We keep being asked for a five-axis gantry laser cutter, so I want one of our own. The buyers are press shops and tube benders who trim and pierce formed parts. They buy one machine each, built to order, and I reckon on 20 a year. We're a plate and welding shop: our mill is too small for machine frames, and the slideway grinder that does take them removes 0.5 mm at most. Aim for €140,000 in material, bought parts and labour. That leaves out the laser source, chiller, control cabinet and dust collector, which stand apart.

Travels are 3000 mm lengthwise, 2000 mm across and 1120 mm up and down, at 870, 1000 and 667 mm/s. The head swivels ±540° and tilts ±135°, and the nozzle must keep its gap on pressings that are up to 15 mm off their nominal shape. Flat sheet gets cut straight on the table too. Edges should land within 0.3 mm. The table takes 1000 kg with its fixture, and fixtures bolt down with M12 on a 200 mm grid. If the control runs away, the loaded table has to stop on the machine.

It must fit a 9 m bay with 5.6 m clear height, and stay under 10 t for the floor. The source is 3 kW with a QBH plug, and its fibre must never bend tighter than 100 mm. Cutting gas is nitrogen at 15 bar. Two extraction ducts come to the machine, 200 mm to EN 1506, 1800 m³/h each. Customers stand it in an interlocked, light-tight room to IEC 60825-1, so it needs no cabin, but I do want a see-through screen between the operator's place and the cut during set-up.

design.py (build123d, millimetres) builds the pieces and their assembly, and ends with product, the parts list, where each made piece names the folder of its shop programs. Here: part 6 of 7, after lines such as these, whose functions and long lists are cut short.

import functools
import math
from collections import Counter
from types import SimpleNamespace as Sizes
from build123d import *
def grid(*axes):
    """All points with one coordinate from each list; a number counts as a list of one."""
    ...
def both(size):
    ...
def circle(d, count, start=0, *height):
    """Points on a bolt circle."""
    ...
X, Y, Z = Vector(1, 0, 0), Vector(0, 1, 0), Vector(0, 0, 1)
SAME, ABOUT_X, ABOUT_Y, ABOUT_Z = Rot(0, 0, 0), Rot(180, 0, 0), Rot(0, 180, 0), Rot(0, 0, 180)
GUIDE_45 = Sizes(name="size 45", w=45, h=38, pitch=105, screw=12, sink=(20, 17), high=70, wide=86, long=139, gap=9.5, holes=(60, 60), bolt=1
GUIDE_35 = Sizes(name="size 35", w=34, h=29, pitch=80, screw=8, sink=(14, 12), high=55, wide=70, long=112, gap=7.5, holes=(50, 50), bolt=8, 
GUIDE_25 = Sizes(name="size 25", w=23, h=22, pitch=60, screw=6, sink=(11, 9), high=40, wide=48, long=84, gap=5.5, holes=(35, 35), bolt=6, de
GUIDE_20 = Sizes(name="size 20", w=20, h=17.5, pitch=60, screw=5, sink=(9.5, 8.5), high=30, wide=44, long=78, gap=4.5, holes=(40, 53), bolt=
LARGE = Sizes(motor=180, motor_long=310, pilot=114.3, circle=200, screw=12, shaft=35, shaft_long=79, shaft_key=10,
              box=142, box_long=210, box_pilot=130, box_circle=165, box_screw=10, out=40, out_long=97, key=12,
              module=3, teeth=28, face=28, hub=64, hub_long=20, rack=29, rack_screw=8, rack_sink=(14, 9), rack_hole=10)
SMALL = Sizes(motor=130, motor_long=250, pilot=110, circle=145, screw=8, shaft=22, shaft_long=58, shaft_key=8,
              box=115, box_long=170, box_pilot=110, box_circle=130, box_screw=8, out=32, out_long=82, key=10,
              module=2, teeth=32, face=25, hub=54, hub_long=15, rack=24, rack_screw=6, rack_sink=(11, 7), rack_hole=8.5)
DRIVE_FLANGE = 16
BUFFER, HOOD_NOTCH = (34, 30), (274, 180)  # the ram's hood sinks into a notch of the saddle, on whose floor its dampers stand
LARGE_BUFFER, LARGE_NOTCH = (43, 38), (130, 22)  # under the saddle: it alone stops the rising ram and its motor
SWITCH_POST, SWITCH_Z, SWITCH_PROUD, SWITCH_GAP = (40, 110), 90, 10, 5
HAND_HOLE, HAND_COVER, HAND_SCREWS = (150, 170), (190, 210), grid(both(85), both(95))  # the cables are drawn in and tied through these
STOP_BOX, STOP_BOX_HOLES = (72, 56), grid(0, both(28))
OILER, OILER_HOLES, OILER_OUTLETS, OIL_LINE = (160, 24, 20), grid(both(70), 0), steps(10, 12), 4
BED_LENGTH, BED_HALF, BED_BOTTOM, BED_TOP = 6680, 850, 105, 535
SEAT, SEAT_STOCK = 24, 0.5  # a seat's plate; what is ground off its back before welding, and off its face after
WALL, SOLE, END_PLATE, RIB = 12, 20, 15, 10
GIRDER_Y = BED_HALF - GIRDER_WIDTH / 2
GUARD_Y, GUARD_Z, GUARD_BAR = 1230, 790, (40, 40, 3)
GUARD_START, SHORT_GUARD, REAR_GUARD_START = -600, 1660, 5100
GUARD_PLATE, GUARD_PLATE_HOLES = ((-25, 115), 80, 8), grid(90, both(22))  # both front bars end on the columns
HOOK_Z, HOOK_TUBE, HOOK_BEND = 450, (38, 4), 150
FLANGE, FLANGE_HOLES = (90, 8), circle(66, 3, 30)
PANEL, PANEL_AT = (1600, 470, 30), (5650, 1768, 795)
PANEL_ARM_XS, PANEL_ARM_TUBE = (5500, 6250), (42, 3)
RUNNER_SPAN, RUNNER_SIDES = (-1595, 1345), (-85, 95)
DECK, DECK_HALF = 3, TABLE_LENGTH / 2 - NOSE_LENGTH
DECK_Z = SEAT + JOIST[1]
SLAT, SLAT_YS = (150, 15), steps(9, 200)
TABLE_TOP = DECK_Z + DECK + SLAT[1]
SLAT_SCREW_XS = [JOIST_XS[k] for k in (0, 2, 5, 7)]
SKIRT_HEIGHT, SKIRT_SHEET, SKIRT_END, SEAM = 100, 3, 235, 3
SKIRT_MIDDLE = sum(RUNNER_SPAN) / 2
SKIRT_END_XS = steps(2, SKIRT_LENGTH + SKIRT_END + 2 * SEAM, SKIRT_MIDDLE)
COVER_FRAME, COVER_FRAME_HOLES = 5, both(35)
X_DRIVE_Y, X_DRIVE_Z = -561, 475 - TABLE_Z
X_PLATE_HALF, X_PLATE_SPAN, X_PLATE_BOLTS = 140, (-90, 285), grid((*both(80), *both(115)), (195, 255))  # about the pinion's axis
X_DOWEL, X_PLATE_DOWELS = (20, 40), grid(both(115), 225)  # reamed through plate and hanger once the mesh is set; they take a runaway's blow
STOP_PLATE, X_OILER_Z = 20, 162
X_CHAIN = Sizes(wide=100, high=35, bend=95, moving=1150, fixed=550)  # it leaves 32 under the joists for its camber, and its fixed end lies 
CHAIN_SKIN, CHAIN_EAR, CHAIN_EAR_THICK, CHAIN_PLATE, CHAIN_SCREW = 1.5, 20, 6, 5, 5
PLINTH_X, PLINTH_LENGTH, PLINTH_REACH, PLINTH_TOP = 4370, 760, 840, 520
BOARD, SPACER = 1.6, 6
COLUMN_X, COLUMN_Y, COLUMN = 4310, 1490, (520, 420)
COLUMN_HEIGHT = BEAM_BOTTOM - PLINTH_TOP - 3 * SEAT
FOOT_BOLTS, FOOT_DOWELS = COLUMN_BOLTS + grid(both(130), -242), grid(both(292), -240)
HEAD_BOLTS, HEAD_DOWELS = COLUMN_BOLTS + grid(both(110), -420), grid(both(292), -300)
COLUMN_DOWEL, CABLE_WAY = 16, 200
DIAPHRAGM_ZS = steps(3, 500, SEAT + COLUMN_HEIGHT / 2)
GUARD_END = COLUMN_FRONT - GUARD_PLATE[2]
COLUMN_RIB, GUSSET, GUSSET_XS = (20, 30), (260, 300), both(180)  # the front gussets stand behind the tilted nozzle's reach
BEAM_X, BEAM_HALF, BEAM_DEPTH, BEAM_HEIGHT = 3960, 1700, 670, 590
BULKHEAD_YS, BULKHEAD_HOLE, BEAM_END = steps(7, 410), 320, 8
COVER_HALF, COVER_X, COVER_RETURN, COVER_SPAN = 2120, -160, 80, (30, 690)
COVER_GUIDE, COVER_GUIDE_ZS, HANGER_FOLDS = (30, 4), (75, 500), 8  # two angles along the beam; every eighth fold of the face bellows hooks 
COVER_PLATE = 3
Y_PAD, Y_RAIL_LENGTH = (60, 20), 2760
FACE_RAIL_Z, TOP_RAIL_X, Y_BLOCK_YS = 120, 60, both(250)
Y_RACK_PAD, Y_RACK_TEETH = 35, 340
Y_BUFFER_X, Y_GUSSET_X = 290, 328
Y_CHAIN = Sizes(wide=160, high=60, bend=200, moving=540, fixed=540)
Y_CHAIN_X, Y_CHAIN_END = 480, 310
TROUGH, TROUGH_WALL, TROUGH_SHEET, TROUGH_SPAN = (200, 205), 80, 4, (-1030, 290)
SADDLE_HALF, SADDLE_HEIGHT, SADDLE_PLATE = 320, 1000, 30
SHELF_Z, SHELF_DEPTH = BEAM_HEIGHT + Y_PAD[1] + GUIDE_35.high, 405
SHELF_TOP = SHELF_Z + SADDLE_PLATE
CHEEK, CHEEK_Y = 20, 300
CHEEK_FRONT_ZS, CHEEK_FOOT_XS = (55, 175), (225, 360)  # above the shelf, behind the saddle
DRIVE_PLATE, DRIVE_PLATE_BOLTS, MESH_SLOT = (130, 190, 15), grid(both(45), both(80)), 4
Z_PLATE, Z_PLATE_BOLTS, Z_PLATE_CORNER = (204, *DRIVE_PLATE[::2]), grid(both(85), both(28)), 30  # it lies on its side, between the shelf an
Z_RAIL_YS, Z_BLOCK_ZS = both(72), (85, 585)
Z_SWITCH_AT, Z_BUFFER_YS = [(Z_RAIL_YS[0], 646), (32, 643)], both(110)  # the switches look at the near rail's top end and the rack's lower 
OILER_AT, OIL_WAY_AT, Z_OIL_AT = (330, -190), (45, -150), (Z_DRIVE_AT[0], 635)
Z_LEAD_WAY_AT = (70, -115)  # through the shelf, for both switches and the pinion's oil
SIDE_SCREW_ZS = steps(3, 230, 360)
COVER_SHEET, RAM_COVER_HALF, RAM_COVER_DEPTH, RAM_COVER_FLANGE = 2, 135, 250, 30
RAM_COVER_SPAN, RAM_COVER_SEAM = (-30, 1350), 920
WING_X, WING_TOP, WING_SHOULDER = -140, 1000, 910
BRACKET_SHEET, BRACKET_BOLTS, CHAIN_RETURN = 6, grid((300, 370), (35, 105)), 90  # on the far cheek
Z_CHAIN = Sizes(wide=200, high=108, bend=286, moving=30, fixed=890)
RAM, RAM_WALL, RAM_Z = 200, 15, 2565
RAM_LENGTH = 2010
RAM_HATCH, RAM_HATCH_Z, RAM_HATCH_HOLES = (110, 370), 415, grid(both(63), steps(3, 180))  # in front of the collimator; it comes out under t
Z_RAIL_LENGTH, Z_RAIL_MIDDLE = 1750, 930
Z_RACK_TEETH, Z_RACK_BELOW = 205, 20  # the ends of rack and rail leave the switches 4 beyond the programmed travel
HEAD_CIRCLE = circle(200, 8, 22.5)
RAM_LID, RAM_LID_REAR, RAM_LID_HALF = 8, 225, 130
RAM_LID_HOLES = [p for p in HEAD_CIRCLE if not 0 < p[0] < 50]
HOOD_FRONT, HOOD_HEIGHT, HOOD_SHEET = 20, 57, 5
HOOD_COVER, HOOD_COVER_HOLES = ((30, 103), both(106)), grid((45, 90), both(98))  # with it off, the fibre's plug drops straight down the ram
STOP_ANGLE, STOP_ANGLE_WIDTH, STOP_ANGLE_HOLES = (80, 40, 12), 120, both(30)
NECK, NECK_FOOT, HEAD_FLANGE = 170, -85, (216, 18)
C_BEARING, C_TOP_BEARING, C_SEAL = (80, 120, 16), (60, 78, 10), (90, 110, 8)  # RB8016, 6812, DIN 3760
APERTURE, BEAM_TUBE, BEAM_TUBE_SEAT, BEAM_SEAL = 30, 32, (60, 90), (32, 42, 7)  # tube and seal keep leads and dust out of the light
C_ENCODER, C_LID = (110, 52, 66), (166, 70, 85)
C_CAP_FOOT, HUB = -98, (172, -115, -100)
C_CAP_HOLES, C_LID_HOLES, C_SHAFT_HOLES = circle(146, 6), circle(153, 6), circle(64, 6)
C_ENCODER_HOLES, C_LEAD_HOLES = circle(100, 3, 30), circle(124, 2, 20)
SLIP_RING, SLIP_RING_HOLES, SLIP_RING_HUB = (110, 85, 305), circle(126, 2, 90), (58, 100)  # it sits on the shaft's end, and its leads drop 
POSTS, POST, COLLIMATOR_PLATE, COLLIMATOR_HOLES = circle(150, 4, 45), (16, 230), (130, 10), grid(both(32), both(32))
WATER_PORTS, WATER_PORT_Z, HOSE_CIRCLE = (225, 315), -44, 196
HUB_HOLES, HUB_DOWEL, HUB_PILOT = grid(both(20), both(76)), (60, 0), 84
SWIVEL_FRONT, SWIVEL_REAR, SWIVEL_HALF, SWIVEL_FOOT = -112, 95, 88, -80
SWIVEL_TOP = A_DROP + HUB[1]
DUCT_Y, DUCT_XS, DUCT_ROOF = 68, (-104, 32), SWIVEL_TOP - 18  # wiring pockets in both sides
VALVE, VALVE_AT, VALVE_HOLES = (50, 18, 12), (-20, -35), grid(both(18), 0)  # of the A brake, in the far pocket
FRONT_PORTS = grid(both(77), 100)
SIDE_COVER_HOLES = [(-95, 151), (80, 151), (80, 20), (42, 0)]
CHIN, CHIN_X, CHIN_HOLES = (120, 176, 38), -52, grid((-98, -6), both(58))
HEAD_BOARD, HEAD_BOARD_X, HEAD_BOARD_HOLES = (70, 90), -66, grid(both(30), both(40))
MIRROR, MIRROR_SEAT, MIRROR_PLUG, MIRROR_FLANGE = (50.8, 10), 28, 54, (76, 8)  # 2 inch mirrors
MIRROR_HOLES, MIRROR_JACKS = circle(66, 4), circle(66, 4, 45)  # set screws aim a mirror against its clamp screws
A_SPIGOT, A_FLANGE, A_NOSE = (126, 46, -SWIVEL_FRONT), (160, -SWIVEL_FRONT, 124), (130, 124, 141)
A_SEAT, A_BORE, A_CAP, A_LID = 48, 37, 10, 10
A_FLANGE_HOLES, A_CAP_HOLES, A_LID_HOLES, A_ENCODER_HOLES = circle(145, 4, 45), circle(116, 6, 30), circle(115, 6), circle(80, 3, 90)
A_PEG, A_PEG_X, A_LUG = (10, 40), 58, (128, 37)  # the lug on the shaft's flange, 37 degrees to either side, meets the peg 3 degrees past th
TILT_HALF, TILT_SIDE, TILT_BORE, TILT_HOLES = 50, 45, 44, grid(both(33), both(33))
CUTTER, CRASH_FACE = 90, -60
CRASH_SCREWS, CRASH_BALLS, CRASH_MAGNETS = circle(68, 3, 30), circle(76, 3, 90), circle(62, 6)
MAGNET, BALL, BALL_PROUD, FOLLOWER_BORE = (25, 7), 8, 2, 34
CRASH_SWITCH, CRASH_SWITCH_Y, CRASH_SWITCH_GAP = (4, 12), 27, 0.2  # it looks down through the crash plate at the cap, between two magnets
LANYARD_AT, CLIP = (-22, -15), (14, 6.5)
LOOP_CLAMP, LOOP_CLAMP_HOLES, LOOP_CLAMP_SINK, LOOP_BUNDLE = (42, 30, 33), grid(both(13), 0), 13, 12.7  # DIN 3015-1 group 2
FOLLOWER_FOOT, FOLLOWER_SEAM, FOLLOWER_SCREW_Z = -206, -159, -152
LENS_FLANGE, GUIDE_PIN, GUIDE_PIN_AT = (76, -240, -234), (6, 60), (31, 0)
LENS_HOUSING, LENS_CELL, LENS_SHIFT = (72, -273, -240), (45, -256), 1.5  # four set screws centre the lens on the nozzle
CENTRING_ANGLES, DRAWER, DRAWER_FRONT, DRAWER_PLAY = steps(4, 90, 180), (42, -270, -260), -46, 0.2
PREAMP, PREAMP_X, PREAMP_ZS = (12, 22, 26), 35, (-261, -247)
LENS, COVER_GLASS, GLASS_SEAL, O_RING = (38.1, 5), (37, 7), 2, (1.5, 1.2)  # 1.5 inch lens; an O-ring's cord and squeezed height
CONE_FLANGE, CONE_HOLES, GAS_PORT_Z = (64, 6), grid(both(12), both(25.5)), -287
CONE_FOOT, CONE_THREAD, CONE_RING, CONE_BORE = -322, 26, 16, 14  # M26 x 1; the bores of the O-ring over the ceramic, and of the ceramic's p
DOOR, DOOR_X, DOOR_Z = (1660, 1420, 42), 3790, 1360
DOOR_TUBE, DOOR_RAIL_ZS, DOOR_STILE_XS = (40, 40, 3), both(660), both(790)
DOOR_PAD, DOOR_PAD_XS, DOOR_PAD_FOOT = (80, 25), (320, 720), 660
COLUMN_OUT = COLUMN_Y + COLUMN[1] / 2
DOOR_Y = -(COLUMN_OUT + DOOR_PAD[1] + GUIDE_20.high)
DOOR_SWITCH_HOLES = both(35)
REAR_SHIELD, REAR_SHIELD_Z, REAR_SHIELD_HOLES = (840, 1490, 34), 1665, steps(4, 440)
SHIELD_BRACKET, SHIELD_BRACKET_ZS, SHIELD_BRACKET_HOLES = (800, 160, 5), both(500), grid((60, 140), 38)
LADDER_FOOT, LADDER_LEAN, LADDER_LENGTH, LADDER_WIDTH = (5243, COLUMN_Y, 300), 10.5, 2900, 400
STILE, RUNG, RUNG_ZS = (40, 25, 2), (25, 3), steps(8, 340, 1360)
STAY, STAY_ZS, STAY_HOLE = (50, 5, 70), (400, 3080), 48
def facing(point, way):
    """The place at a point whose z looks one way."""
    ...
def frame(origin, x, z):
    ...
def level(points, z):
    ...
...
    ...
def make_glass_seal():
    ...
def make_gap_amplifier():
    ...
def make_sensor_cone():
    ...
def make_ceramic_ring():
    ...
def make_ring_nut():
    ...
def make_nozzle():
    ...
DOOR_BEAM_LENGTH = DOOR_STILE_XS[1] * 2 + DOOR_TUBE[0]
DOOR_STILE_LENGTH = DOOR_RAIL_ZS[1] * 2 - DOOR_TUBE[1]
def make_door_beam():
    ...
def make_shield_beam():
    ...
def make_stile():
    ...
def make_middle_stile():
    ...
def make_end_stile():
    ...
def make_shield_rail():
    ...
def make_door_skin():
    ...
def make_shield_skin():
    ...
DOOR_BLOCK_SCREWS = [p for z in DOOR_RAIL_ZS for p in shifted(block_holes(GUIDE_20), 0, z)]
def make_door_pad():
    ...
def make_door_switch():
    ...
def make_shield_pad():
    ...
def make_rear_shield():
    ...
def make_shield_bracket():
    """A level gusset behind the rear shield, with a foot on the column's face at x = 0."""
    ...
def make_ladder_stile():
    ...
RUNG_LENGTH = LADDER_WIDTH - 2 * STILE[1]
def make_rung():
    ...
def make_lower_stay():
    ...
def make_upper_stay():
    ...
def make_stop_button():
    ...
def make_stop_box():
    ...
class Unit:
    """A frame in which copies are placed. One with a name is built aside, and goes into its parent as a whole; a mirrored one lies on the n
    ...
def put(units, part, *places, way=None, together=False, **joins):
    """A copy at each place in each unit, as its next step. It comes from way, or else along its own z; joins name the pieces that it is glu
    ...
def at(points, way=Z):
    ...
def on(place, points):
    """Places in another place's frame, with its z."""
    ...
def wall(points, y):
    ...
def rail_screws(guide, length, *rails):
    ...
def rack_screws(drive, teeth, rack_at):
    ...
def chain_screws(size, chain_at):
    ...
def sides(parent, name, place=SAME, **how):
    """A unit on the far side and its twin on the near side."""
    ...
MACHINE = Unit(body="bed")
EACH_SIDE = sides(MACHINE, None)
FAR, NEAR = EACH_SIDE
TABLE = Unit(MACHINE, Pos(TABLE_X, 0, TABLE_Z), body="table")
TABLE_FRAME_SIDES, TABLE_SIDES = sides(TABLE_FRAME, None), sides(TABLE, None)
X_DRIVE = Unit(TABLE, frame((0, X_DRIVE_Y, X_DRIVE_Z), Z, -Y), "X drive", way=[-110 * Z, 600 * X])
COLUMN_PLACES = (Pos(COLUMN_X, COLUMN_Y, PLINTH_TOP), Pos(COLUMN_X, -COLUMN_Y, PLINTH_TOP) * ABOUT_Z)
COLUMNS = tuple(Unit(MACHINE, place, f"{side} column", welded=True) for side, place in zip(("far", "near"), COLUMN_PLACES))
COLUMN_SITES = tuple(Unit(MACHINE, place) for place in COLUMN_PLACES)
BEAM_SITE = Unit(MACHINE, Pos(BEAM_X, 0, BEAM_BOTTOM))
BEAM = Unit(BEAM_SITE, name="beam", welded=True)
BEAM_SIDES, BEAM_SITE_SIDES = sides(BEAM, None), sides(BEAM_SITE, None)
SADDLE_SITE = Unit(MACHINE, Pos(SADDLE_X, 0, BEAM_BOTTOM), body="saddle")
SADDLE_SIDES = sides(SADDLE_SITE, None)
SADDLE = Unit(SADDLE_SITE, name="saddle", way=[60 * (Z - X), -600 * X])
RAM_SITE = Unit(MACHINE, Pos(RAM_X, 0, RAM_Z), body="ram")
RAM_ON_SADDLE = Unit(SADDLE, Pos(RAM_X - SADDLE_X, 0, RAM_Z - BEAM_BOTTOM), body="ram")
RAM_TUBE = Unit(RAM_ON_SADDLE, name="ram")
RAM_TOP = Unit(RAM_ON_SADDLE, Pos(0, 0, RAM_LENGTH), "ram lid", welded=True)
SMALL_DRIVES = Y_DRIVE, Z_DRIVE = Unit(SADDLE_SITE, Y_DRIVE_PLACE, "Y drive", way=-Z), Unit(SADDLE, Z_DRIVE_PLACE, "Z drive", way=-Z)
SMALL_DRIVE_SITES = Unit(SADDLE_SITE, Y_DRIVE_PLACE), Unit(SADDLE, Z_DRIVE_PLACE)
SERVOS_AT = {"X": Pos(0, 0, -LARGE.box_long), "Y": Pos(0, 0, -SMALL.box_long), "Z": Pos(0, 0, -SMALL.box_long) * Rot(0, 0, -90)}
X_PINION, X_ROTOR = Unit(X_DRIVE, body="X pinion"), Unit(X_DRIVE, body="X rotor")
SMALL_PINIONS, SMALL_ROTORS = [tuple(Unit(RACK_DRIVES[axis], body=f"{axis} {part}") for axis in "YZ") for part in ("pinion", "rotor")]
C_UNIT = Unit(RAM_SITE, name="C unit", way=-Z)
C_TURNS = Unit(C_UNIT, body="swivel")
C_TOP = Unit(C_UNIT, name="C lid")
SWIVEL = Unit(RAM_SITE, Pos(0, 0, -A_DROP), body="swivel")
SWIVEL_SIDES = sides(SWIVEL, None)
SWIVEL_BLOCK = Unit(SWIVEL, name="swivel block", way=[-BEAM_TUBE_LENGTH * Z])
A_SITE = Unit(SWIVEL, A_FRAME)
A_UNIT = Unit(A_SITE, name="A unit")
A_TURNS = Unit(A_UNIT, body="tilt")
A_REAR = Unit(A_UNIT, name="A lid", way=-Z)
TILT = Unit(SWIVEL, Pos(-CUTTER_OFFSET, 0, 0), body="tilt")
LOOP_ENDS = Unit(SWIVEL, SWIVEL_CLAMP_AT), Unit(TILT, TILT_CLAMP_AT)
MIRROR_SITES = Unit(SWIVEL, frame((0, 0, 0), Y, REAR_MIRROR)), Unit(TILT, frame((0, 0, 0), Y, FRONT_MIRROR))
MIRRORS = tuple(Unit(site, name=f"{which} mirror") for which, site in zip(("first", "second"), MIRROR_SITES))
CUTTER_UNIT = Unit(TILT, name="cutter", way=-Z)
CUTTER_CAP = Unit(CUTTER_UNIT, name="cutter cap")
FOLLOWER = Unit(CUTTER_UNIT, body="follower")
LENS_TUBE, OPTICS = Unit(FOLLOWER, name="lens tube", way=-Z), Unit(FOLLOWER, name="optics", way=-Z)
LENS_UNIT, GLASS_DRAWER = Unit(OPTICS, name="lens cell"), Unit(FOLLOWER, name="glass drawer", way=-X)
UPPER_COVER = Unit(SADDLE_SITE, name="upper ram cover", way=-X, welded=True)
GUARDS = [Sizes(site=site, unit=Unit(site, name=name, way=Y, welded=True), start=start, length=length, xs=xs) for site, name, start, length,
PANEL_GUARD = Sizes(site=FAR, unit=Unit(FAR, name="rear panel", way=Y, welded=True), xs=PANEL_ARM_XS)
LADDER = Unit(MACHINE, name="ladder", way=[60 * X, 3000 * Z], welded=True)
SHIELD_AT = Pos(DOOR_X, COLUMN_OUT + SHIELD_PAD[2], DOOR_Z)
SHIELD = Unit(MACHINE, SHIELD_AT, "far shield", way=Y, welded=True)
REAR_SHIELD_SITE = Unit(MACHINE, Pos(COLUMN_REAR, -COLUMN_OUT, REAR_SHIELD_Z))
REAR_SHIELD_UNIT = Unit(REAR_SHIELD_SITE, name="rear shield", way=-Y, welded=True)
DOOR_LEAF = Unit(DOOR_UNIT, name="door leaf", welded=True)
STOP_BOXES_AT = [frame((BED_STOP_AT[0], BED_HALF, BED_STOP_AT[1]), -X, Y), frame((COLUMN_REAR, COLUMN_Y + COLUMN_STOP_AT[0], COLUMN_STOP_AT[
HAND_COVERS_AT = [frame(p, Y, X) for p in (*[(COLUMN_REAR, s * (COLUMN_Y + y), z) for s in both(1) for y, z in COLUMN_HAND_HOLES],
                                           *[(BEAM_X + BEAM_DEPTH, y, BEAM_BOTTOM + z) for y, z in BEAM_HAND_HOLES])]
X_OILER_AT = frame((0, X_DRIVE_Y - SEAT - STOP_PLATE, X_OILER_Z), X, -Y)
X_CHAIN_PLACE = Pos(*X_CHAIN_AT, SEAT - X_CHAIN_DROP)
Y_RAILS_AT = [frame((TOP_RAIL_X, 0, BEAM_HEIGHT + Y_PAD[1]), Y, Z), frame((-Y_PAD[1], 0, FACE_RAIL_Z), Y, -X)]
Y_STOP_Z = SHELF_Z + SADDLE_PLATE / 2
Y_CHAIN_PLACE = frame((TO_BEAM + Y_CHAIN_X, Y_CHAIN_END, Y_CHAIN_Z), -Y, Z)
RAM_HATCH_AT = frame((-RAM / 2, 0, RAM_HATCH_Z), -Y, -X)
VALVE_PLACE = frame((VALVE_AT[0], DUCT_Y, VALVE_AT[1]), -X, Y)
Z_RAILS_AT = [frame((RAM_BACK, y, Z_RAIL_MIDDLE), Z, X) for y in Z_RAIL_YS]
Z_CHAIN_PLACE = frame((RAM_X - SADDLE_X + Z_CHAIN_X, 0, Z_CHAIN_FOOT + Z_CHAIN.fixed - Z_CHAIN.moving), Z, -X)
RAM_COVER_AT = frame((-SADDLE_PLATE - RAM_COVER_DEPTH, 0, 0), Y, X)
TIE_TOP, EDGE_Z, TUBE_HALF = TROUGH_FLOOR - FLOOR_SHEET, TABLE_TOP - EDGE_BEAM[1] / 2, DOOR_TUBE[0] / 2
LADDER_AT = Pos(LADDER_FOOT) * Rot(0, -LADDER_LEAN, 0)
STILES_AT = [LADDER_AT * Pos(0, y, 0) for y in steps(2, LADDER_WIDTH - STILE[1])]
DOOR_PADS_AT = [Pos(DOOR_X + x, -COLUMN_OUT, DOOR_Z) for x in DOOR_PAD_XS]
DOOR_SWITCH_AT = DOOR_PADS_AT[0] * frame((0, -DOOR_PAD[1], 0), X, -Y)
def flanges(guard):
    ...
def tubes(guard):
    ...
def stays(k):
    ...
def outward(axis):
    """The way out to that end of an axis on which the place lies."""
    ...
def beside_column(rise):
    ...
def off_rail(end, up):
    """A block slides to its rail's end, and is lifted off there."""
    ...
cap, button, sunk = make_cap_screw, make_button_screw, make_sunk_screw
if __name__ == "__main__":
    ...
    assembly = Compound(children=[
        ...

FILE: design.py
        *put(X_ROTOR, make_large_rotor(), Pos(0, 0, -LARGE.box_long), together=True),  # Large rotor
        *put(X_DRIVE, cap(12, 40), *at(circle(LARGE.circle, 4, 45, -LARGE.box_long - DRIVE_FLANGE), -Z)),  # Cap screw M12x40
        *put(X_ROTOR, make_set_screw(8, 10), facing(hub_screw(LARGE), -X) * Pos(0, 0, -1), way=[-80 * X]),  # Set screw M8x10
        *put(X_DRIVE, make_x_motor_plate(), Rot(0, 0, -90), way=[120 * Z]),  # X motor plate
        *put(X_DRIVE, cap(10, 40), *at(circle(LARGE.box_circle, 4, 45, SEAT))),  # Cap screw M10x40
        *put(X_PINION, make_large_pinion()),  # Large pinion
        *put(X_PINION, make_set_screw(8, 10), facing((LARGE.out / 2 + KEY_PROUD + 10, 0, set_screw_z(LARGE)), X)),  # Set screw M8x10
        *put(TABLE, cap(12, 40), *at(shifted(wall(X_PLATE_BOLTS, X_DRIVE_Y), 0, 0, X_DRIVE_Z), Y)),  # Cap screw M12x40
        *put(TABLE, make_dowel(*X_DOWEL), *at(shifted(wall(X_PLATE_DOWELS, X_DRIVE_Y - SEAT - STOP_PLATE), 0, 0, X_DRIVE_Z), Y), press=["Motor hanger"]),  # Dowel 20x40
        *put(TABLE, make_oiler(), X_OILER_AT),  # Oiler
        *put(TABLE, cap(5, 30), *on(X_OILER_AT, level(OILER_HOLES, OILER[2]))),  # Cap screw M5x30
        *put(TABLE, make_x_chain(), X_CHAIN_PLACE, way=[20 * X, -200 * Y]),  # X chain
        *put(TABLE, cap(CHAIN_SCREW, 12), *chain_screws(X_CHAIN, X_CHAIN_PLACE)[:2]),  # Cap screw M5x12
        *put(Unit(TABLE, body="bed"), cap(CHAIN_SCREW, 12), *chain_screws(X_CHAIN, X_CHAIN_PLACE)[2:]),  # Cap screw M5x12
        *put(TABLE, make_deck(), Pos(0, 0, DECK_Z)),  # Deck
        *put(TABLE, make_deck_hatch(), Pos(0, 0, DECK_Z), rests=["Joist"]),  # Deck hatch
        *put(TABLE, make_slat(), *at(grid(0, SLAT_YS, DECK_Z + DECK))),  # Slat
        *put(TABLE, sunk(6, 25), *at(grid(SLAT_SCREW_XS, SLAT_YS, TABLE_TOP))),  # Sunk screw M6x25
        *put(TABLE_SIDES, make_table_cover_frame(), *[frame((x, GIRDER_Y, -GUIDE_45.high), s * X, Z) for x, s in zip(RUNNER_SPAN, both(1))], way=lambda p: [650 * outward(X)(p), 200 * Z]),  # Table cover frame
        *put(TABLE_SIDES, sunk(6, 16), *[facing((x + s * COVER_FRAME, GIRDER_Y + y, SEAT / 2), s * X) for x, s in zip(RUNNER_SPAN, both(1)) for y in COVER_FRAME_HOLES]),  # Sunk screw M6x16
        *put(sides(Unit(MACHINE, body="table"), None), make_front_bellows(), frame((FRONT_COVER_SPAN[0], GIRDER_Y, BED_TOP), Y, X), way=Z, glue=["Track tip", "Table cover frame"]),  # Front bellows
        *put(sides(Unit(MACHINE, body="table"), None), make_rear_bellows(), frame((REAR_COVER_SPAN[0], GIRDER_Y, BED_TOP), Y, X), way=Z, glue=["Track tip", "Table cover frame"]),  # Rear bellows
        *put(TABLE_SIDES, make_skirt(), Pos(SKIRT_MIDDLE, GIRDER_Y + RUNNER_SIDES[1] + SKIRT_SHEET / 2, SEAT / 2), way=Y),  # Skirt
        *put(TABLE_SIDES, make_skirt_end(), *at(grid(SKIRT_END_XS, GIRDER_Y + RUNNER_SIDES[1] + SKIRT_SHEET / 2, SEAT / 2)), way=Y),  # Skirt end
        *put(TABLE_SIDES, button(6, 12), *at(grid(SKIRT_SCREW_XS, GIRDER_Y + RUNNER_SIDES[1] + SKIRT_SHEET, SEAT / 2), Y)),  # Button screw M6x12

        # columns: MAG fillet welds
        *put(COLUMN_SITES, make_dowel(COLUMN_DOWEL, 40), *at(level(FOOT_DOWELS, -20)), press=["Plinth top"]),  # Dowel 16x40
        *put(COLUMNS, make_column_foot()),  # Column foot
        *put(COLUMNS, make_column_side(), Pos(0, (WALL - COLUMN[1]) / 2, SEAT)),  # Column side
        *[c for column, s in zip(COLUMNS, both(1)) for c in put(column, make_column_face(), Pos(s * (COLUMN[0] - WALL) / 2, 0, SEAT))],  # Column face
        *put(COLUMNS[0], make_column_rear_face(), Pos((COLUMN[0] - WALL) / 2, 0, SEAT)),  # Column rear face
        *put(COLUMNS[1], make_column_shield_face(), Pos((WALL - COLUMN[0]) / 2, 0, SEAT)),  # Column shield face
        *put(COLUMNS, make_column_diaphragm(), *at(grid(0, 0, DIAPHRAGM_ZS)), way=Y),  # Column diaphragm
        *put(COLUMNS[0], make_column_side(), Pos(0, (COLUMN[1] - WALL) / 2, SEAT), way=Y, clear_of=["Column diaphragm"]),  # Column side
        *put(COLUMNS[1], make_column_arm_side(), Pos(0, (COLUMN[1] - WALL) / 2, SEAT), way=Y, clear_of=["Column diaphragm"]),  # Column arm side
        *put(COLUMNS, make_column_head(), Pos(0, 0, SEAT + COLUMN_HEIGHT)),  # Column head
        *put(COLUMNS, make_column_rib(), Pos(0, COLUMN[1] / 2, SEAT), way=Y),  # Column rib
        *put(COLUMNS, make_column_web(), Pos(0, -COLUMN[1] / 2, SEAT), way=-Y),  # Column web
        *put(COLUMNS, make_column_gusset(), *at(grid(GUSSET_XS, -COLUMN[1] / 2, SEAT + COLUMN_HEIGHT)), way=-Y),  # Column gusset
        *put(COLUMNS[0], make_shield_pad(), *at(grid([DOOR_X - COLUMN_X + x for x in DOOR_PAD_XS], COLUMN[1] / 2, [DOOR_Z - PLINTH_TOP + z for z in DOOR_RAIL_ZS])), way=Y),  # Shield pad
        *put(COLUMNS[1], make_door_pad(), *[COLUMN_PLACES[1].inverse() * place for place in DOOR_PADS_AT], way=Y),  # Door pad
        *put(COLUMN_SITES, cap(20, 45), *at(level(FOOT_BOLTS, SEAT)), way=beside_column(400)),  # Cap screw M20x45

        # beam: MAG fillet welds
        *put(COLUMN_SITES, make_dowel(COLUMN_DOWEL, 40), *at(level(HEAD_DOWELS, 2 * SEAT + COLUMN_HEIGHT - 20)), press=["Column head"]),  # Dowel 16x40
        *put(BEAM, make_beam_floor()),  # Beam floor
        *put(BEAM, make_beam_front()),  # Beam front
        *put(BEAM, make_beam_back(), Pos(BEAM_DEPTH - WALL, 0, 0)),  # Beam back
        *put(BEAM, make_bulkhead(), *at(grid(BEAM_DEPTH / 2, BULKHEAD_YS, BEAM_HEIGHT / 2))),  # Bulkhead
        *put(BEAM, make_beam_roof(), Pos(0, 0, BEAM_HEIGHT), clear_of=["Bulkhead"]),  # Beam roof
        *put(BEAM_SIDES, make_beam_end(), Pos(0, BEAM_HALF + BEAM_END / 2, 0), way=Y),  # Beam end
        *put(BEAM, make_beam_foot(), *[frame((BEAM_CABLES_X, s * COLUMN_Y, -SEAT), s * X, Z) for s in both(1)], way=-Z),  # Beam foot
        *put(BEAM, make_cover_guide(), *[frame((-COVER_GUIDE[0], 0, z), X, s * Z) for z, s in zip(COVER_GUIDE_ZS, both(1))], way=-X, clear_of=["Beam end"]),  # Cover guide
        *put(BEAM_SIDES, make_cover_end(), Pos(0, COVER_HALF - COVER_PLATE / 2, 0), way=Y),  # Cover end
        *put(BEAM, make_y_rail_pad(), *Y_RAILS_AT),  # Y rail pad
        *put(BEAM, make_y_shoulder(), *Y_RAILS_AT),  # Y shoulder

        *put(BEAM, make_y_rack_pad(), Y_RACK_AT),  # Y rack pad
        *put(BEAM_SIDES, make_y_stop(), Pos(0, Y_STOP_Y + STOP_PLATE / 2, BEAM_HEIGHT)),  # Y stop
        *put(BEAM, make_beam_gusset(), *[frame((Y_GUSSET_X, s * (Y_STOP_Y + STOP_PLATE), BEAM_HEIGHT), s * Y, s * X) for s in both(1)], way=Z),  # Beam gusset
        *put(BEAM, make_beam_post(), *[frame((Y_POST_AT[0], y, BEAM_HEIGHT), Y, Z) for y in both(Y_POST_AT[1])]),  # Beam post
        *put(BEAM, make_trough_wall(), *[frame((Y_CHAIN_X + s * (TROUGH[0] - TROUGH_WALL) / 2, sum(TROUGH_SPAN) / 2, BEAM_HEIGHT), s * X, Z) for s in both(1)]),  # Trough wall
        *put(BEAM, make_y_chain_plate(), Pos(Y_CHAIN_X, Y_CHAIN_END, BEAM_HEIGHT)),  # Y chain plate
        *put(COLUMN_SITES, cap(20, 45), *at(level(HEAD_BOLTS, SEAT + COLUMN_HEIGHT), -Z), way=beside_column(-400)),  # Cap screw M20x45

        # Y axis
        *put(BEAM_SITE, make_y_rail(), *Y_RAILS_AT),  # Y rail
        *put(BEAM_SITE, cap(8, 35), *rail_screws(GUIDE_35, Y_RAIL_LENGTH, *Y_RAILS_AT)),  # Cap screw M8x35
        *put(BEAM_SITE, make_y_rack(), Y_RACK_AT),  # Y rack
        *put(BEAM_SITE, cap(6, 30), *rack_screws(SMALL, Y_RACK_TEETH, Y_RACK_AT)),  # Cap screw M6x30
        *put(BEAM_SITE_SIDES, make_small_grommet(), Pos(*Y_STOP_LEAD, BEAM_HEIGHT), press=["Beam roof"]),  # Small grommet
        *put(BEAM_SITE_SIDES, make_y_absorber(), facing((Y_BUFFER_X, Y_STOP_Y, Y_STOP_Z), -Y)),  # Y absorber
        *put(BEAM_SITE_SIDES, make_y_lock_ring(), facing((Y_BUFFER_X, Y_STOP_Y + STOP_PLATE, Y_STOP_Z), Y), way=[150 * Y]),  # Y lock ring
        *put(BEAM_SITE_SIDES, make_limit_switch(), facing((Y_POST_AT[0] + STOP_PLATE / 2, Y_POST_AT[1], BEAM_HEIGHT + SWITCH_Z), X)),  # Limit switch
        *put(Unit(BEAM_SITE, body="saddle"), make_y_block(), *[p for rail_at in Y_RAILS_AT for p in on(rail_at, grid(Y_BLOCK_YS, 0, 0))], way=off_rail(1450, 200)),  # Y block

        # saddle and ram
        *put(SADDLE, make_shelf(), Pos(0, 0, SHELF_Z)),  # Shelf
        *put(SADDLE, make_dowel(8, 40), *at(upright(SADDLE_DOWELS, 20), -X), press=["Shelf"]),  # Dowel 8x40
        *put(SADDLE, make_saddle(), way=-X),  # Saddle
        *put(SADDLE, cap(10, 40), *at(upright(SHELF_BOLTS, 11 - SADDLE_PLATE), -X)),  # Cap screw M10x40
        *put(SADDLE, make_near_cheek(), Pos(0, -CHEEK_Y, SHELF_TOP)),  # Near cheek
        *put(SADDLE, make_far_cheek(), Pos(0, CHEEK_Y, SHELF_TOP)),  # Far cheek
        *put(SADDLE, cap(8, 50), *at(upright(CHEEK_FRONT_BOLTS, -SADDLE_PLATE), -X)),  # Cap screw M8x50
        *put(SADDLE, cap(8, 40), *at(grid(CHEEK_FOOT_XS, both(CHEEK_Y), SHELF_Z + HEAD_SINK), -Z)),  # Cap screw M8x40
        *put(SADDLE, make_z_block(), *[frame((-SADDLE_PLATE - GUIDE_25.high, y, z), Z, X) for y, z in grid(Z_RAIL_YS, Z_BLOCK_ZS)], way=-X),  # Z block
        *put(SADDLE, cap(6, 30), *at(upright(Z_BLOCK_SCREWS, -Z_BLOCK_SINK), X)),  # Cap screw M6x30
        *put(SADDLE, make_small_buffer(), *at(grid(-SADDLE_PLATE / 2, Z_BUFFER_YS, SADDLE_HEIGHT - HOOD_NOTCH[1]))),  # Small buffer
        *put(SADDLE, make_large_buffer(), facing((-SADDLE_PLATE / 2, 0, LARGE_NOTCH[1]), -Z)),  # Large buffer
        *put(SADDLE, make_ram_switch(), *at(upright(Z_SWITCH_AT, 0), X)),  # Ram switch
        *put(SADDLE, make_oiler(), Pos(0, 0, SHELF_TOP) * SADDLE_OILER_AT),  # Oiler
        *put(SADDLE, cap(5, 30), *on(SADDLE_OILER_AT, level(OILER_HOLES, SHELF_TOP + OILER[2]))),  # Cap screw M5x30
        *put(SADDLE, make_small_grommet(), *at(level([OIL_WAY_AT, Z_LEAD_WAY_AT], SHELF_TOP)), press=["Shelf"]),  # Small grommet
        *put(RAM_TUBE, make_ram()),  # Ram
        *put(RAM_TUBE, make_z_rail(), *Z_RAILS_AT),  # Z rail
        *put(RAM_TUBE, cap(6, 25), *rail_screws(GUIDE_25, Z_RAIL_LENGTH, *Z_RAILS_AT)),  # Cap screw M6x25
        *put(RAM_TUBE, make_z_rack(), Z_RACK_AT),  # Z rack
        *put(RAM_TUBE, cap(6, 30), *rack_screws(SMALL, Z_RACK_TEETH, Z_RACK_AT)),  # Cap screw M6x30
        *put(RAM_ON_SADDLE, make_stop_angle(), Pos(RAM / 2, 0, STOP_ANGLE_Z), way=-Z),  # Stop angle
        *put(RAM_ON_SADDLE, cap(10, 25), *at(grid(RAM / 2 + STOP_ANGLE[2], STOP_ANGLE_HOLES, STOP_ANGLE_Z + STOP_SCREW_Z), X)),  # Cap screw M10x25
        *put(RAM_TOP, make_ram_lid()),  # Ram lid
        *put(RAM_TOP, make_ram_hood(), Pos(HOOD_X, 0, RAM_LID + HOOD_HEIGHT) * ABOUT_X, way=Z),  # Ram hood
        *put(RAM_ON_SADDLE, cap(8, 25), *at(level(RAM_LID_HOLES, RAM_LENGTH + RAM_LID)), way=[150 * Z]),  # Cap screw M8x25
        *put(RAM_ON_SADDLE, make_hood_cover(), Pos(0, 0, RAM_LENGTH + RAM_LID + HOOD_HEIGHT)),  # Hood cover
        *put(RAM_ON_SADDLE, button(4, 8), *at(level(HOOD_COVER_HOLES, RAM_LENGTH + RAM_LID + HOOD_HEIGHT + COVER_SHEET))),  # Button screw M4x8
        *put(SADDLE_SITE, cap(8, 40), *at(upright(FACE_BLOCK_SCREWS, -SADDLE_PLATE), -X)),  # Cap screw M8x40
        *put(SADDLE_SITE, cap(8, 30), *at(level(TOP_BLOCK_SCREWS, SHELF_TOP - 10))),  # Cap screw M8x30
        *put(SMALL_DRIVES, make_small_gearbox()),  # Small gearbox
        *put(SMALL_PINIONS, make_small_gear_output(), together=True),  # Small gear output
        *put(SMALL_ROTORS, make_small_gear_input(), together=True),  # Small gear input
        *put(Y_DRIVE, make_small_servo(), SERVOS_AT["Y"], way=-Z),  # Small servo
        *put(Z_DRIVE, make_small_servo(), SERVOS_AT["Z"], way=-Z),  # Small servo
        *put(SMALL_ROTORS, make_small_rotor(), Pos(0, 0, -SMALL.box_long), together=True),  # Small rotor
        *put(SMALL_DRIVES, cap(8, 35), *at(circle(SMALL.circle, 4, 45, -SMALL.box_long - DRIVE_FLANGE), -Z)),  # Cap screw M8x35
        *put(SMALL_ROTORS, make_set_screw(8, 10), facing(hub_screw(SMALL), -X) * Pos(0, 0, -1), way=[-80 * X]),  # Set screw M8x10
        *put(Y_DRIVE, make_drive_plate(), way=[100 * Z]),  # Drive plate
        *put(Z_DRIVE, make_z_drive_plate(), way=[100 * Z]),  # Z drive plate
        *put(SMALL_DRIVES, cap(8, 20), *at(circle(SMALL.box_circle, 4, 45, DRIVE_PLATE[2] - HEAD_SINK))),  # Cap screw M8x20
        *put(SMALL_PINIONS, make_small_pinion()),  # Small pinion
        *put(SMALL_PINIONS, make_set_screw(8, 10), facing((SMALL.out / 2 + KEY_PROUD + 10, 0, set_screw_z(SMALL)), X)),  # Set screw M8x10
        *[c for site, bolts in zip(SMALL_DRIVE_SITES, (DRIVE_PLATE_BOLTS, Z_PLATE_BOLTS)) for c in put(site, cap(8, 35), *at(level(bolts, 0), -Z), way=[-500 * Z])],  # Cap screw M8x35
        *put(SADDLE_SITE, make_chain_bracket(), frame((0, Y_CHAIN_END + BRACKET_SHEET, 0), X, -Y), way=X + Z),  # Chain bracket
        *put(SADDLE_SITE, cap(8, 25), *at(shifted(wall(BRACKET_BOLTS, Y_CHAIN_END + BRACKET_SHEET), 0, 0, SHELF_TOP), Y)),  # Cap screw M8x25
        *put(SADDLE_SITE, make_y_chain(), Y_CHAIN_PLACE, way=[-1500 * Y]),  # Y chain
        *put(SADDLE_SITE, cap(CHAIN_SCREW, 12), *chain_screws(Y_CHAIN, Y_CHAIN_PLACE)[:2]),  # Cap screw M5x12
        *put(Unit(SADDLE_SITE, body="bed"), cap(CHAIN_SCREW, 12), *chain_screws(Y_CHAIN, Y_CHAIN_PLACE)[2:]),  # Cap screw M5x12
        *put(SADDLE_SITE, make_z_chain(), Z_CHAIN_PLACE, way=Z),  # Z chain
        *put(Unit(SADDLE_SITE, body="ram"), cap(CHAIN_SCREW, 12), *chain_screws(Z_CHAIN, Z_CHAIN_PLACE)[:2]),  # Cap screw M5x12
        *put(SADDLE_SITE, cap(CHAIN_SCREW, 12), *chain_screws(Z_CHAIN, Z_CHAIN_PLACE)[2:]),  # Cap screw M5x12

        # swivel axis C: motor and encoder ring are bonded with retaining compound
        *put(C_UNIT, make_c_housing()),  # C housing
        *put(C_UNIT, make_c_bearing_outer(), Pos(0, 0, NECK_FOOT), way=-Z, press=["C housing"]),  # C bearing outer
        *put(C_TURNS, make_c_bearing_inner(), Pos(0, 0, NECK_FOOT), together=True),  # C bearing inner
        *put(C_UNIT, make_c_bearing_cap(), way=-Z),  # C bearing cap
        *put(C_UNIT, cap(5, 16), *at(level(C_CAP_HOLES, C_CAP_FOOT + 6), -Z)),  # Cap screw M5x16
        *put(C_UNIT, make_c_seal(), Pos(0, 0, NECK_FOOT - 3 - C_SEAL[2]), way=-Z, press=["C bearing cap"]),  # C seal
        *put(C_TURNS, make_c_shaft(), press=["C bearing inner"]),  # C shaft
        *put(C_TURNS, make_c_hub(), way=-Z),  # C hub
        *put(C_TURNS, cap(5, 20), *at(level(C_SHAFT_HOLES, HUB[2]), -Z)),  # Cap screw M5x20
        *put(C_UNIT, make_c_stator(), way=[260 * Z], glue=["C housing"]),  # C stator
        *put(C_TURNS, make_c_rotor(), together=True, glue=["C shaft"]),  # C rotor
        *put(C_TOP, make_c_lid()),  # C lid
        *put(C_TOP, make_c_top_bearing_outer(), Pos(0, 0, C_TOP_BEARING_Z), way=-Z, press=["C lid"]),  # C top bearing outer
        *put(Unit(C_TOP, body="swivel"), make_c_top_bearing_inner(), Pos(0, 0, C_TOP_BEARING_Z), together=True, press=["C shaft"]),  # C top bearing inner
        *put(C_TOP, make_c_encoder(), way=-Z),  # C encoder
        *put(Unit(C_TOP, body="swivel"), make_c_encoder_ring(), together=True, glue=["C shaft"]),  # C encoder ring
        *put(C_TOP, cap(4, 20), *at(level(C_ENCODER_HOLES, C_LID[2] - 6))),  # Cap screw M4x20
        *put(C_UNIT, cap(5, 16), *at(level(C_LID_HOLES, C_LID[2] - 6))),  # Cap screw M5x16
        *put(C_UNIT, make_slip_ring()),  # Slip ring
        *put(C_TURNS, make_slip_ring_rotor(), together=True, glue=["C shaft"]),  # Slip ring rotor
        *put(C_UNIT, cap(5, 20), *at(level(SLIP_RING_HOLES, SLIP_RING[1] + 6))),  # Cap screw M5x20
        *put(C_UNIT, make_post(), *at(level(POSTS, C_LID[2]))),  # Post
        *put(C_UNIT, make_collimator_plate(), Pos(0, 0, BEAM_SEAL_Z)),  # Collimator plate
        *put(C_UNIT, cap(6, 20), *at(level(POSTS, COLLIMATOR_Z))),  # Cap screw M6x20
        *put(C_UNIT, make_beam_seal(), Pos(0, 0, BEAM_SEAL_Z), press=["Collimator plate"]),  # Beam seal
        *put(C_UNIT, make_collimator(), Pos(0, 0, COLLIMATOR_Z)),  # Collimator
        *put(C_UNIT, cap(5, 20), *at(level(COLLIMATOR_HOLES, COLLIMATOR_Z + 12))),  # Cap screw M5x20
        *put(C_UNIT, make_elbow(), *[frame(radial(angle) * NECK / 2 + Z * WATER_PORT_Z, Z, radial(angle)) for angle in WATER_PORTS]),  # Elbow
        *put(RAM_SITE, cap(8, 35), *at(level(HEAD_CIRCLE, -HEAD_FLANGE[1]), -Z), way=[-200 * Z]),  # Cap screw M8x35
        *put(RAM_SITE, make_ram_hatch(), RAM_HATCH_AT),  # Ram hatch
        *put(RAM_SITE, button(4, 8), *on(RAM_HATCH_AT, level(RAM_HATCH_HOLES, COVER_SHEET))),  # Button screw M4x8

        # swivel housing and tilt axis A
        *put(SWIVEL, make_dowel(6, 20), Pos(*HUB_DOWEL, SWIVEL_TOP - 10), way=-Z, press=["C hub"]),  # Dowel 6x20
        *put(SWIVEL_BLOCK, make_swivel_housing()),  # Swivel housing
        *put(SWIVEL_BLOCK, make_beam_tube(), Pos(0, 0, BEAM_TUBE_SEAT[0]), glue=["Swivel housing"]),  # Beam tube
        *put(SWIVEL, cap(6, 30), *at(level(HUB_HOLES, DUCT_ROOF), -Z)),  # Cap screw M6x30
        *put(A_UNIT, make_a_housing()),  # A housing
        *put(A_UNIT, make_a_bearing_outer(), Pos(0, 0, A_BEARING_Z), press=["A housing"]),  # A bearing outer
        *put(A_TURNS, make_a_bearing_inner(), Pos(0, 0, A_BEARING_Z), together=True),  # A bearing inner
        *put(A_UNIT, make_a_bearing_cap()),  # A bearing cap
        *put(A_UNIT, cap(4, 12), *at(level(A_CAP_HOLES, A_NOSE[2] + A_CAP - 5))),  # Cap screw M4x12
        *put(A_UNIT, make_a_seal(), Pos(0, 0, A_NOSE[2] + A_CAP) * ABOUT_X, way=Z, press=["A bearing cap"]),  # A seal
        *put(A_UNIT, make_dowel(*A_PEG), Pos(A_PEG_X, 0, A_NOSE[2] - 19), press=["A housing"]),  # Dowel 10x40
        *put(A_TURNS, make_a_shaft(), press=["A bearing inner"]),  # A shaft
        *put(A_TURNS, make_a_lock_nut(), way=[-110 * Z]),  # A lock nut
        *put(A_UNIT, make_a_stator(), way=[-100 * Z], glue=["A housing"]),  # A stator
        *put(A_TURNS, make_a_rotor(), together=True, glue=["A shaft"]),  # A rotor
        *put(A_UNIT, make_a_brake(), way=[-60 * Z], glue=["A housing"]),  # A brake
        *put(A_TURNS, make_a_brake_drum(), together=True, glue=["A shaft"]),  # A brake drum
        *put(A_REAR, make_a_lid()),  # A lid
        *put(A_REAR, make_a_rear_bearing_outer(), Pos(0, 0, A_SHAFT_REAR), press=["A lid"]),  # A rear bearing outer
        *put(Unit(A_REAR, body="tilt"), make_a_rear_bearing_inner(), Pos(0, 0, A_SHAFT_REAR), together=True, press=["A shaft"]),  # A rear bearing inner
        *put(A_REAR, make_a_encoder()),  # A encoder
        *put(Unit(A_REAR, body="tilt"), make_a_encoder_ring(), together=True, glue=["A shaft"]),  # A encoder ring
        *put(A_REAR, cap(3, 12), *at(level(A_ENCODER_HOLES, A_LID_Z + 6), -Z)),  # Cap screw M3x12
        *put(A_UNIT, cap(4, 12), *at(level(A_LID_HOLES, A_LID_Z + 5), -Z)),  # Cap screw M4x12
        *put(A_SITE, cap(6, 25), *at(level(A_FLANGE_HOLES, A_FLANGE[2]))),  # Cap screw M6x25
        *put(TILT, make_tilt_block(), way=-X),  # Tilt block
        *put(TILT, cap(5, 30), *at(upright(TILT_HOLES, TILT_SINK - TILT_HALF), -X), way=[-130 * X]),  # Cap screw M5x30
        *put(MIRRORS, make_mirror_holder()),  # Mirror holder
        *put(MIRRORS, make_mirror(), way=-Z, glue=["Mirror holder"]),  # Mirror
        *put(MIRRORS, make_o_ring(), Pos(0, 0, MIRROR_SEAT - O_RING[1] / 2), way=[-40 * Z]),  # O ring
        *put(MIRROR_SITES, cap(4, 16), *at(level(MIRROR_HOLES, MIRROR_SEAT + MIRROR_FLANGE[1]))),  # Cap screw M4x16
        *put(MIRROR_SITES, make_set_screw(4, 8), *at(level(MIRROR_JACKS, MIRROR_SEAT + MIRROR_FLANGE[1]))),  # Set screw M4x8
        *put(SWIVEL, make_board_spacer(), *at(level(HEAD_BOARD_SCREWS, SWIVEL_FOOT), -Z)),  # Board spacer
        *put(SWIVEL, make_head_board(), Pos(HEAD_BOARD_X, 0, SWIVEL_FOOT - SPACER) * ABOUT_X),  # Head board
        *put(SWIVEL, cap(3, 12), *at(level(HEAD_BOARD_SCREWS, SWIVEL_FOOT - SPACER - BOARD), -Z)),  # Cap screw M3x12
        *put(SWIVEL, make_chin_cap(), Pos(CHIN_X, 0, SWIVEL_FOOT), way=-Z),  # Chin cap
        *put(SWIVEL, cap(4, 40), *at(level(CHIN_HOLES, SWIVEL_FOOT - CHIN[2] + 5), -Z)),  # Cap screw M4x40
        *put(SWIVEL, make_light_pipe(), *at(level(LIGHT_PIPES, SWIVEL_FOOT - CHIN[2]), -Z), press=["Chin cap"]),  # Light pipe
        *put(SWIVEL, make_brake_valve(), VALVE_PLACE),  # Brake valve
        *put(SWIVEL, cap(3, 16), *on(VALVE_PLACE, level(VALVE_HOLES, VALVE[2]))),  # Cap screw M3x16
        *put(SWIVEL_SIDES, make_swivel_cover(), Pos(0, SWIVEL_HALF + SIDE_COVER / 2, 0), way=Y),  # Swivel cover
        *put(SWIVEL_SIDES, button(4, 8), *at(wall(SIDE_COVER_HOLES, SWIVEL_HALF + SIDE_COVER), Y)),  # Button screw M4x8
        *put(SWIVEL, make_head_plug(), frame((SWIVEL_FRONT, *FRONT_PORTS[0]), Y, -X)),  # Head plug
        *put(SWIVEL, make_bulkhead_elbow(), frame((SWIVEL_FRONT, *FRONT_PORTS[1]), -Y, -X)),  # Bulkhead elbow

        # cutter and follower H
        *put(TILT, make_crash_plate(), way=-Z),  # Crash plate
        *put(TILT, cap(4, 12), *at(level(CRASH_SCREWS, CRASH_FACE + 4.5), -Z)),  # Cap screw M4x12
        *put(TILT, make_crash_switch(), Pos(0, CRASH_SWITCH_Y, CRASH_FACE + CRASH_SWITCH_GAP), way=-Z, glue=["Crash plate"]),  # Crash switch
        *put(LOOP_ENDS, make_loop_clamp()),  # Loop clamp
        *put(LOOP_ENDS, cap(6, 30), *at(level(LOOP_CLAMP_HOLES, LOOP_CLAMP[2] - LOOP_CLAMP_SINK))),  # Cap screw M6x30
        *put(TILT, button(4, 8), *at(wall([LANYARD_AT], -TILT_SIDE), -Y)),  # Button screw M4x8
        *put(CUTTER_UNIT, make_follower_housing()),  # Follower housing
        *put(CUTTER_UNIT, make_bush(), Pos(0, 0, FOLLOWER_FOOT), way=-Z, press=["Follower housing"]),  # Bush
        *put(LENS_TUBE, make_lens_tube()),  # Lens tube
        *put(LENS_TUBE, make_dowel(*GUIDE_PIN), Pos(*GUIDE_PIN_AT, LENS_FLANGE[1]), press=["Lens tube"]),  # Dowel 6x60
        *put(LENS_TUBE, make_follower_bellows(), Pos(0, 0, LENS_FLANGE[2]), way=[160 * Z], glue=["Lens tube", "Follower housing"]),  # Follower bellows
        *put(CUTTER_UNIT, make_follower_spring(), Pos(0, 0, FOLLOWER_SEAM), way=[90 * Z]),  # Follower spring
        *put(CUTTER_UNIT, make_follower_coil()),  # Follower coil

        *put(FOLLOWER, make_follower_magnet(), together=True, glue=["Lens tube"]),  # Follower magnet
        *put(CUTTER_CAP, make_follower_cap(), glue=["Follower coil"]),  # Follower cap
        *put(CUTTER_CAP, make_magnet(), *at(level(CRASH_MAGNETS, CRASH_FACE - MAGNET[1])), glue=["Follower cap"], magnet=["Crash plate"]),  # Magnet
        *put(CUTTER_CAP, make_ball(), *at(level(CRASH_BALLS, CRASH_FACE + BALL_PROUD - BALL / 2)), press=["Follower cap"]),  # Ball
        *put(CUTTER_UNIT, button(4, 12), *[facing(radial(angle) * CUTTER / 2 + Z * FOLLOWER_SCREW_Z, radial(angle)) for angle in FOLLOWER_SCREW_ANGLES]),  # Button screw M4x12
        *put(OPTICS, make_lens_housing()),  # Lens housing
        *put(LENS_UNIT, make_lens_cell()),  # Lens cell
        *put(LENS_UNIT, make_lens(), Pos(0, 0, LENS_Z), glue=["Lens cell"]),  # Lens
        *put(OPTICS, make_set_screw(4, 12), *[facing(radial(angle) * (LENS_CELL[0] / 2 + 12) + Z * CENTRING_Z, radial(angle)) for angle in CENTRING_ANGLES]),  # Set screw M4x12
        *put(OPTICS, make_gap_amplifier(), Pos(PREAMP_X, 0, 0), way=X),  # Gap amplifier
        *put(OPTICS, cap(3, 16), *at(grid(PREAMP_X + PREAMP[0], 0, PREAMP_ZS), X)),  # Cap screw M3x16
        *put(FOLLOWER, make_sensor_cone(), way=-Z),  # Sensor cone
        *put(FOLLOWER, cap(4, 40), *at(level(CONE_HOLES, DRAWER[1] - CONE_FLANGE[1]), -Z)),  # Cap screw M4x40
        *put(GLASS_DRAWER, make_glass_holder()),  # Glass holder
        *put(GLASS_DRAWER, make_cover_glass(), Pos(0, 0, GLASS_Z), way=-Z),  # Cover glass
        *put(GLASS_DRAWER, make_glass_seal(), Pos(0, 0, DRAWER[1]), way=-Z),  # Glass seal
        *put(FOLLOWER, make_set_screw(4, 16), facing((0, DRAWER_PLAY - DRAWER[0] / 2 - 16, DRAWER_LOCK_Z), -Y)),  # Set screw M4x16
        *put(FOLLOWER, make_elbow(), frame((0, 22, GAS_PORT_Z), X, Y)),  # Elbow
        *put(FOLLOWER, make_cone_o_ring(), Pos(0, 0, CONE_FOOT + O_RING[1] / 2), way=-Z),  # Cone O ring
        *put(FOLLOWER, make_ceramic_ring(), way=-Z),  # Ceramic ring
        *put(FOLLOWER, make_ring_nut(), way=-Z),  # Ring nut
        *put(FOLLOWER, make_nozzle(), way=-Z),  # Nozzle

        # covers of saddle and beam
        *put(SADDLE_SITE, make_lower_ram_cover(), RAM_COVER_AT, way=-X),  # Lower ram cover
        *put(UPPER_COVER, make_upper_ram_cover(), RAM_COVER_AT),  # Upper ram cover
        *put(UPPER_COVER, make_cover_rim(), Pos(-SADDLE_PLATE - RAM_COVER_DEPTH, 0, RAM_COVER_SPAN[1])),  # Cover rim
        *put(SADDLE_SITE, button(5, 10), *at(upright(RAM_COVER_SCREWS, -SADDLE_PLATE - COVER_SHEET), -X)),  # Button screw M5x10
        *put(SADDLE_SITE, make_far_wing(), frame((WING_X, 0, 0), Y, X), way=Y),  # Far wing
        *put(SADDLE_SITE, make_near_wing(), frame((WING_X, 0, 0), Y, X), way=-Y),  # Near wing
        *put(SADDLE_SIDES, make_saddle_cover_frame(), Pos(TO_BEAM, SIDE_FRAME_Y + COVER_PLATE / 2, 0), way=[20 * Y, 700 * Z]),  # Saddle cover frame
        *put(SADDLE_SIDES, button(5, 16), *at(grid(-SADDLE_PLATE / 2, COVER_START, SIDE_SCREW_ZS), Y)),  # Button screw M5x16
        *put(Unit(BEAM_SITE, body="saddle"), make_face_bellows(), *[frame((COVER_X + COVER_RETURN, y, 0), Z, -Y) for y in (COVER_END_Y, -COVER_START)], way=-X, glue=["Cover end", "Saddle cover frame"]),  # Face bellows
        *put(Unit(BEAM_SITE, body="saddle"), make_top_bellows(), *[frame((0, y, 0), X, -Y) for y in (BEAM_HALF, -COVER_START)], way=Z, glue=["Beam end", "Saddle cover frame"]),  # Top bellows

        # guard rails, rear panel, ladder and shields: TIG on stainless and thin sheet
        *put(GUARDS[0].unit, make_long_guard_bar(), frame((GUARDS[0].start, GUARD_Y, GUARD_Z), Y, X)),  # Long guard bar
        *[c for guard in GUARDS[1:] for c in put(guard.unit, make_short_guard_bar(), frame((guard.start, GUARD_Y, GUARD_Z), Y, X))],  # Short guard bar
        *[c for guard in GUARDS for c in put(guard.unit, make_guard_hook(), *tubes(guard), way=-Z)],  # Guard hook
        *put(PANEL_GUARD.unit, make_rear_panel(), frame(PANEL_AT, -X, Y)),  # Rear panel
        *put(PANEL_GUARD.unit, make_panel_arm(), *tubes(PANEL_GUARD), way=-Y),  # Panel arm
        *[c for guard in (*GUARDS, PANEL_GUARD) for c in put(guard.unit, make_tube_flange(), *flanges(guard), way=-Y)],  # Tube flange
        *[c for guard in GUARDS[:2] for c in put(guard.unit, make_guard_plate(), Pos(GUARD_END + GUARD_PLATE[2] / 2, GUARD_Y, GUARD_Z), way=X)],  # Guard plate
        *[c for guard in (*GUARDS, PANEL_GUARD) for c in put(guard.site, cap(8, 20), *[p for place in flanges(guard) for p in on(place, level(FLANGE_HOLES, FLANGE[1] / 2))])],  # Cap screw M8x20
        *put(EACH_SIDE, cap(8, 20), *at(upright(shifted(GUARD_PLATE_HOLES, GUARD_Y, GUARD_Z), GUARD_END), -X)),  # Cap screw M8x20
        *[c for guard in GUARDS for c in put(guard.site, make_bar_plug(), frame((guard.start, GUARD_Y, GUARD_Z), Y, -X), press=["Long guard bar", "Short guard bar"])],  # Bar plug
        *put(FAR, make_bar_plug(), frame((REAR_GUARD_START + SHORT_GUARD, GUARD_Y, GUARD_Z), Y, X), press=["Short guard bar"]),  # Bar plug
        *put(MACHINE, make_hand_cover(), *HAND_COVERS_AT),  # Hand cover
        *put(MACHINE, button(5, 10), *[p for cover in HAND_COVERS_AT for p in on(cover, level(HAND_SCREWS, COVER_SHEET))]),  # Button screw M5x10
        *put(MACHINE, make_stop_box(), *STOP_BOXES_AT),  # Stop box
        *put(MACHINE, cap(4, 16), *[p for box in STOP_BOXES_AT for p in on(box, level(STOP_BOX_HOLES, 8))], way=lambda p: [100 * Plane(p).z_dir]),  # Cap screw M4x16
        *put(MACHINE, make_stop_button(), *[box * Pos(0, 0, STOP_BOX[1]) for box in STOP_BOXES_AT]),  # Stop button
        *put(MACHINE, make_arm_plug(), *at(grid(PANEL_ARM_XS, PANEL_AT[1] - PANEL_ARM_TUBE[0] / 2, HOOK_Z + sum(PANEL_ARM_PATH[1:]))), press=["Panel arm"]),  # Arm plug
        *put(LADDER, make_ladder_stile(), STILES_AT[1]),  # Ladder stile
        *put(LADDER, make_rung(), *[LADDER_AT * frame((0, -RUNG_LENGTH / 2, z), -X, Y) for z in RUNG_ZS], way=-Y),  # Rung
        *put(LADDER, make_ladder_stile(), STILES_AT[0], way=-Y),  # Ladder stile
        *put(LADDER, make_lower_stay(), *stays(0), way=-X),  # Lower stay
        *put(LADDER, make_upper_stay(), *stays(1), way=-X),  # Upper stay
        *put(MACHINE, cap(10, 20), *[place * Pos(-STAY_HOLE, 0, STAY[1]) for place in stays(0) + stays(1)]),  # Cap screw M10x20
        *put(MACHINE, make_stile_plug(), *[stile * end for stile in STILES_AT for end in (ABOUT_X, Pos(0, 0, LADDER_LENGTH))], press=["Ladder stile"]),  # Stile plug
        *put(SHIELD, make_shield_skin(), frame((0, DOOR[2], 0), X, -Y)),  # Shield skin
        *put(SHIELD, make_shield_beam(), *[frame((-DOOR_BEAM_LENGTH / 2, TUBE_HALF, z), Y, X) for z in DOOR_RAIL_ZS], way=-Y),  # Shield beam
        *put(SHIELD, make_stile(), *at(grid(DOOR_STILE_XS, TUBE_HALF, -DOOR_STILE_LENGTH / 2)), way=-Y),  # Stile
        *put(SHIELD, make_shield_rail(), frame((DOOR_STILE_XS[0] + TUBE_HALF, TUBE_HALF, 0), Y, X), way=-Y),  # Shield rail
        *put(MACHINE, cap(8, 20), *[SHIELD_AT * p for p in at(grid(DOOR_PAD_XS, DOOR_TUBE[2], DOOR_RAIL_ZS), Y)], way=[80 * Y]),  # Cap screw M8x20
        *put(REAR_SHIELD_UNIT, make_rear_shield(), frame((REAR_SHIELD[0] / 2, 0, 0), -X, Y)),  # Rear shield
        *put(REAR_SHIELD_UNIT, make_shield_bracket(), *at(grid(0, 0, SHIELD_BRACKET_ZS)), way=Y),  # Shield bracket
        *put(REAR_SHIELD_SITE, cap(8, 16), *at([(SHIELD_BRACKET[2], y, z + up) for z in SHIELD_BRACKET_ZS for y, up in SHIELD_BRACKET_HOLES], X)),  # Cap screw M8x16
        *put(REAR_SHIELD_SITE, button(6, 12), *at(grid(COVER_SHEET, REAR_SHIELD_Y + COLUMN_OUT, REAR_SHIELD_HOLES), X)),  # Button screw M6x12

        # door: its pane is bonded with polyurethane
        *put(MACHINE, make_door_block(), *[frame((DOOR_X + x, DOOR_Y, DOOR_Z + z), X, Y) for x, z in grid(DOOR_PAD_XS, DOOR_RAIL_ZS)], way=-Y),  # Door block
        *put(MACHINE, cap(5, 20), *[pad * p for pad in DOOR_PADS_AT for p in at(wall(DOOR_BLOCK_SCREWS, -DOOR_PAD[1] - GUIDE_20.flange[1]), -Y)]),  # Cap screw M5x20
        *put(MACHINE, make_small_grommet(), *at(wall([DOOR_LEAD_AT], -COLUMN_OUT), -Y), press=["Column arm side"]),  # Small grommet
        *put(MACHINE, make_door_switch(), DOOR_SWITCH_AT),  # Door switch
        *put(MACHINE, cap(4, 16), *on(DOOR_SWITCH_AT, grid(0, DOOR_SWITCH_HOLES, 8))),  # Cap screw M4x16
        *put(DOOR_LEAF, make_door_skin(), frame((0, -DOOR[2], 0), -X, Y)),  # Door skin
        *put(DOOR_LEAF, make_door_beam(), *[frame((-DOOR_BEAM_LENGTH / 2, -TUBE_HALF, z), Y, X) for z in DOOR_RAIL_ZS], way=Y),  # Door beam
        *put(DOOR_LEAF, make_end_stile(), *[frame((x, -TUBE_HALF, -s * DOOR_STILE_LENGTH / 2), s * X, s * Z) for x, s in zip(DOOR_STILE_XS, both(1))], way=Y),  # End stile
        *put(DOOR_LEAF, make_middle_stile(), Pos(DOOR_PAD_XS[0], -TUBE_HALF, -DOOR_STILE_LENGTH / 2), way=Y),  # Middle stile
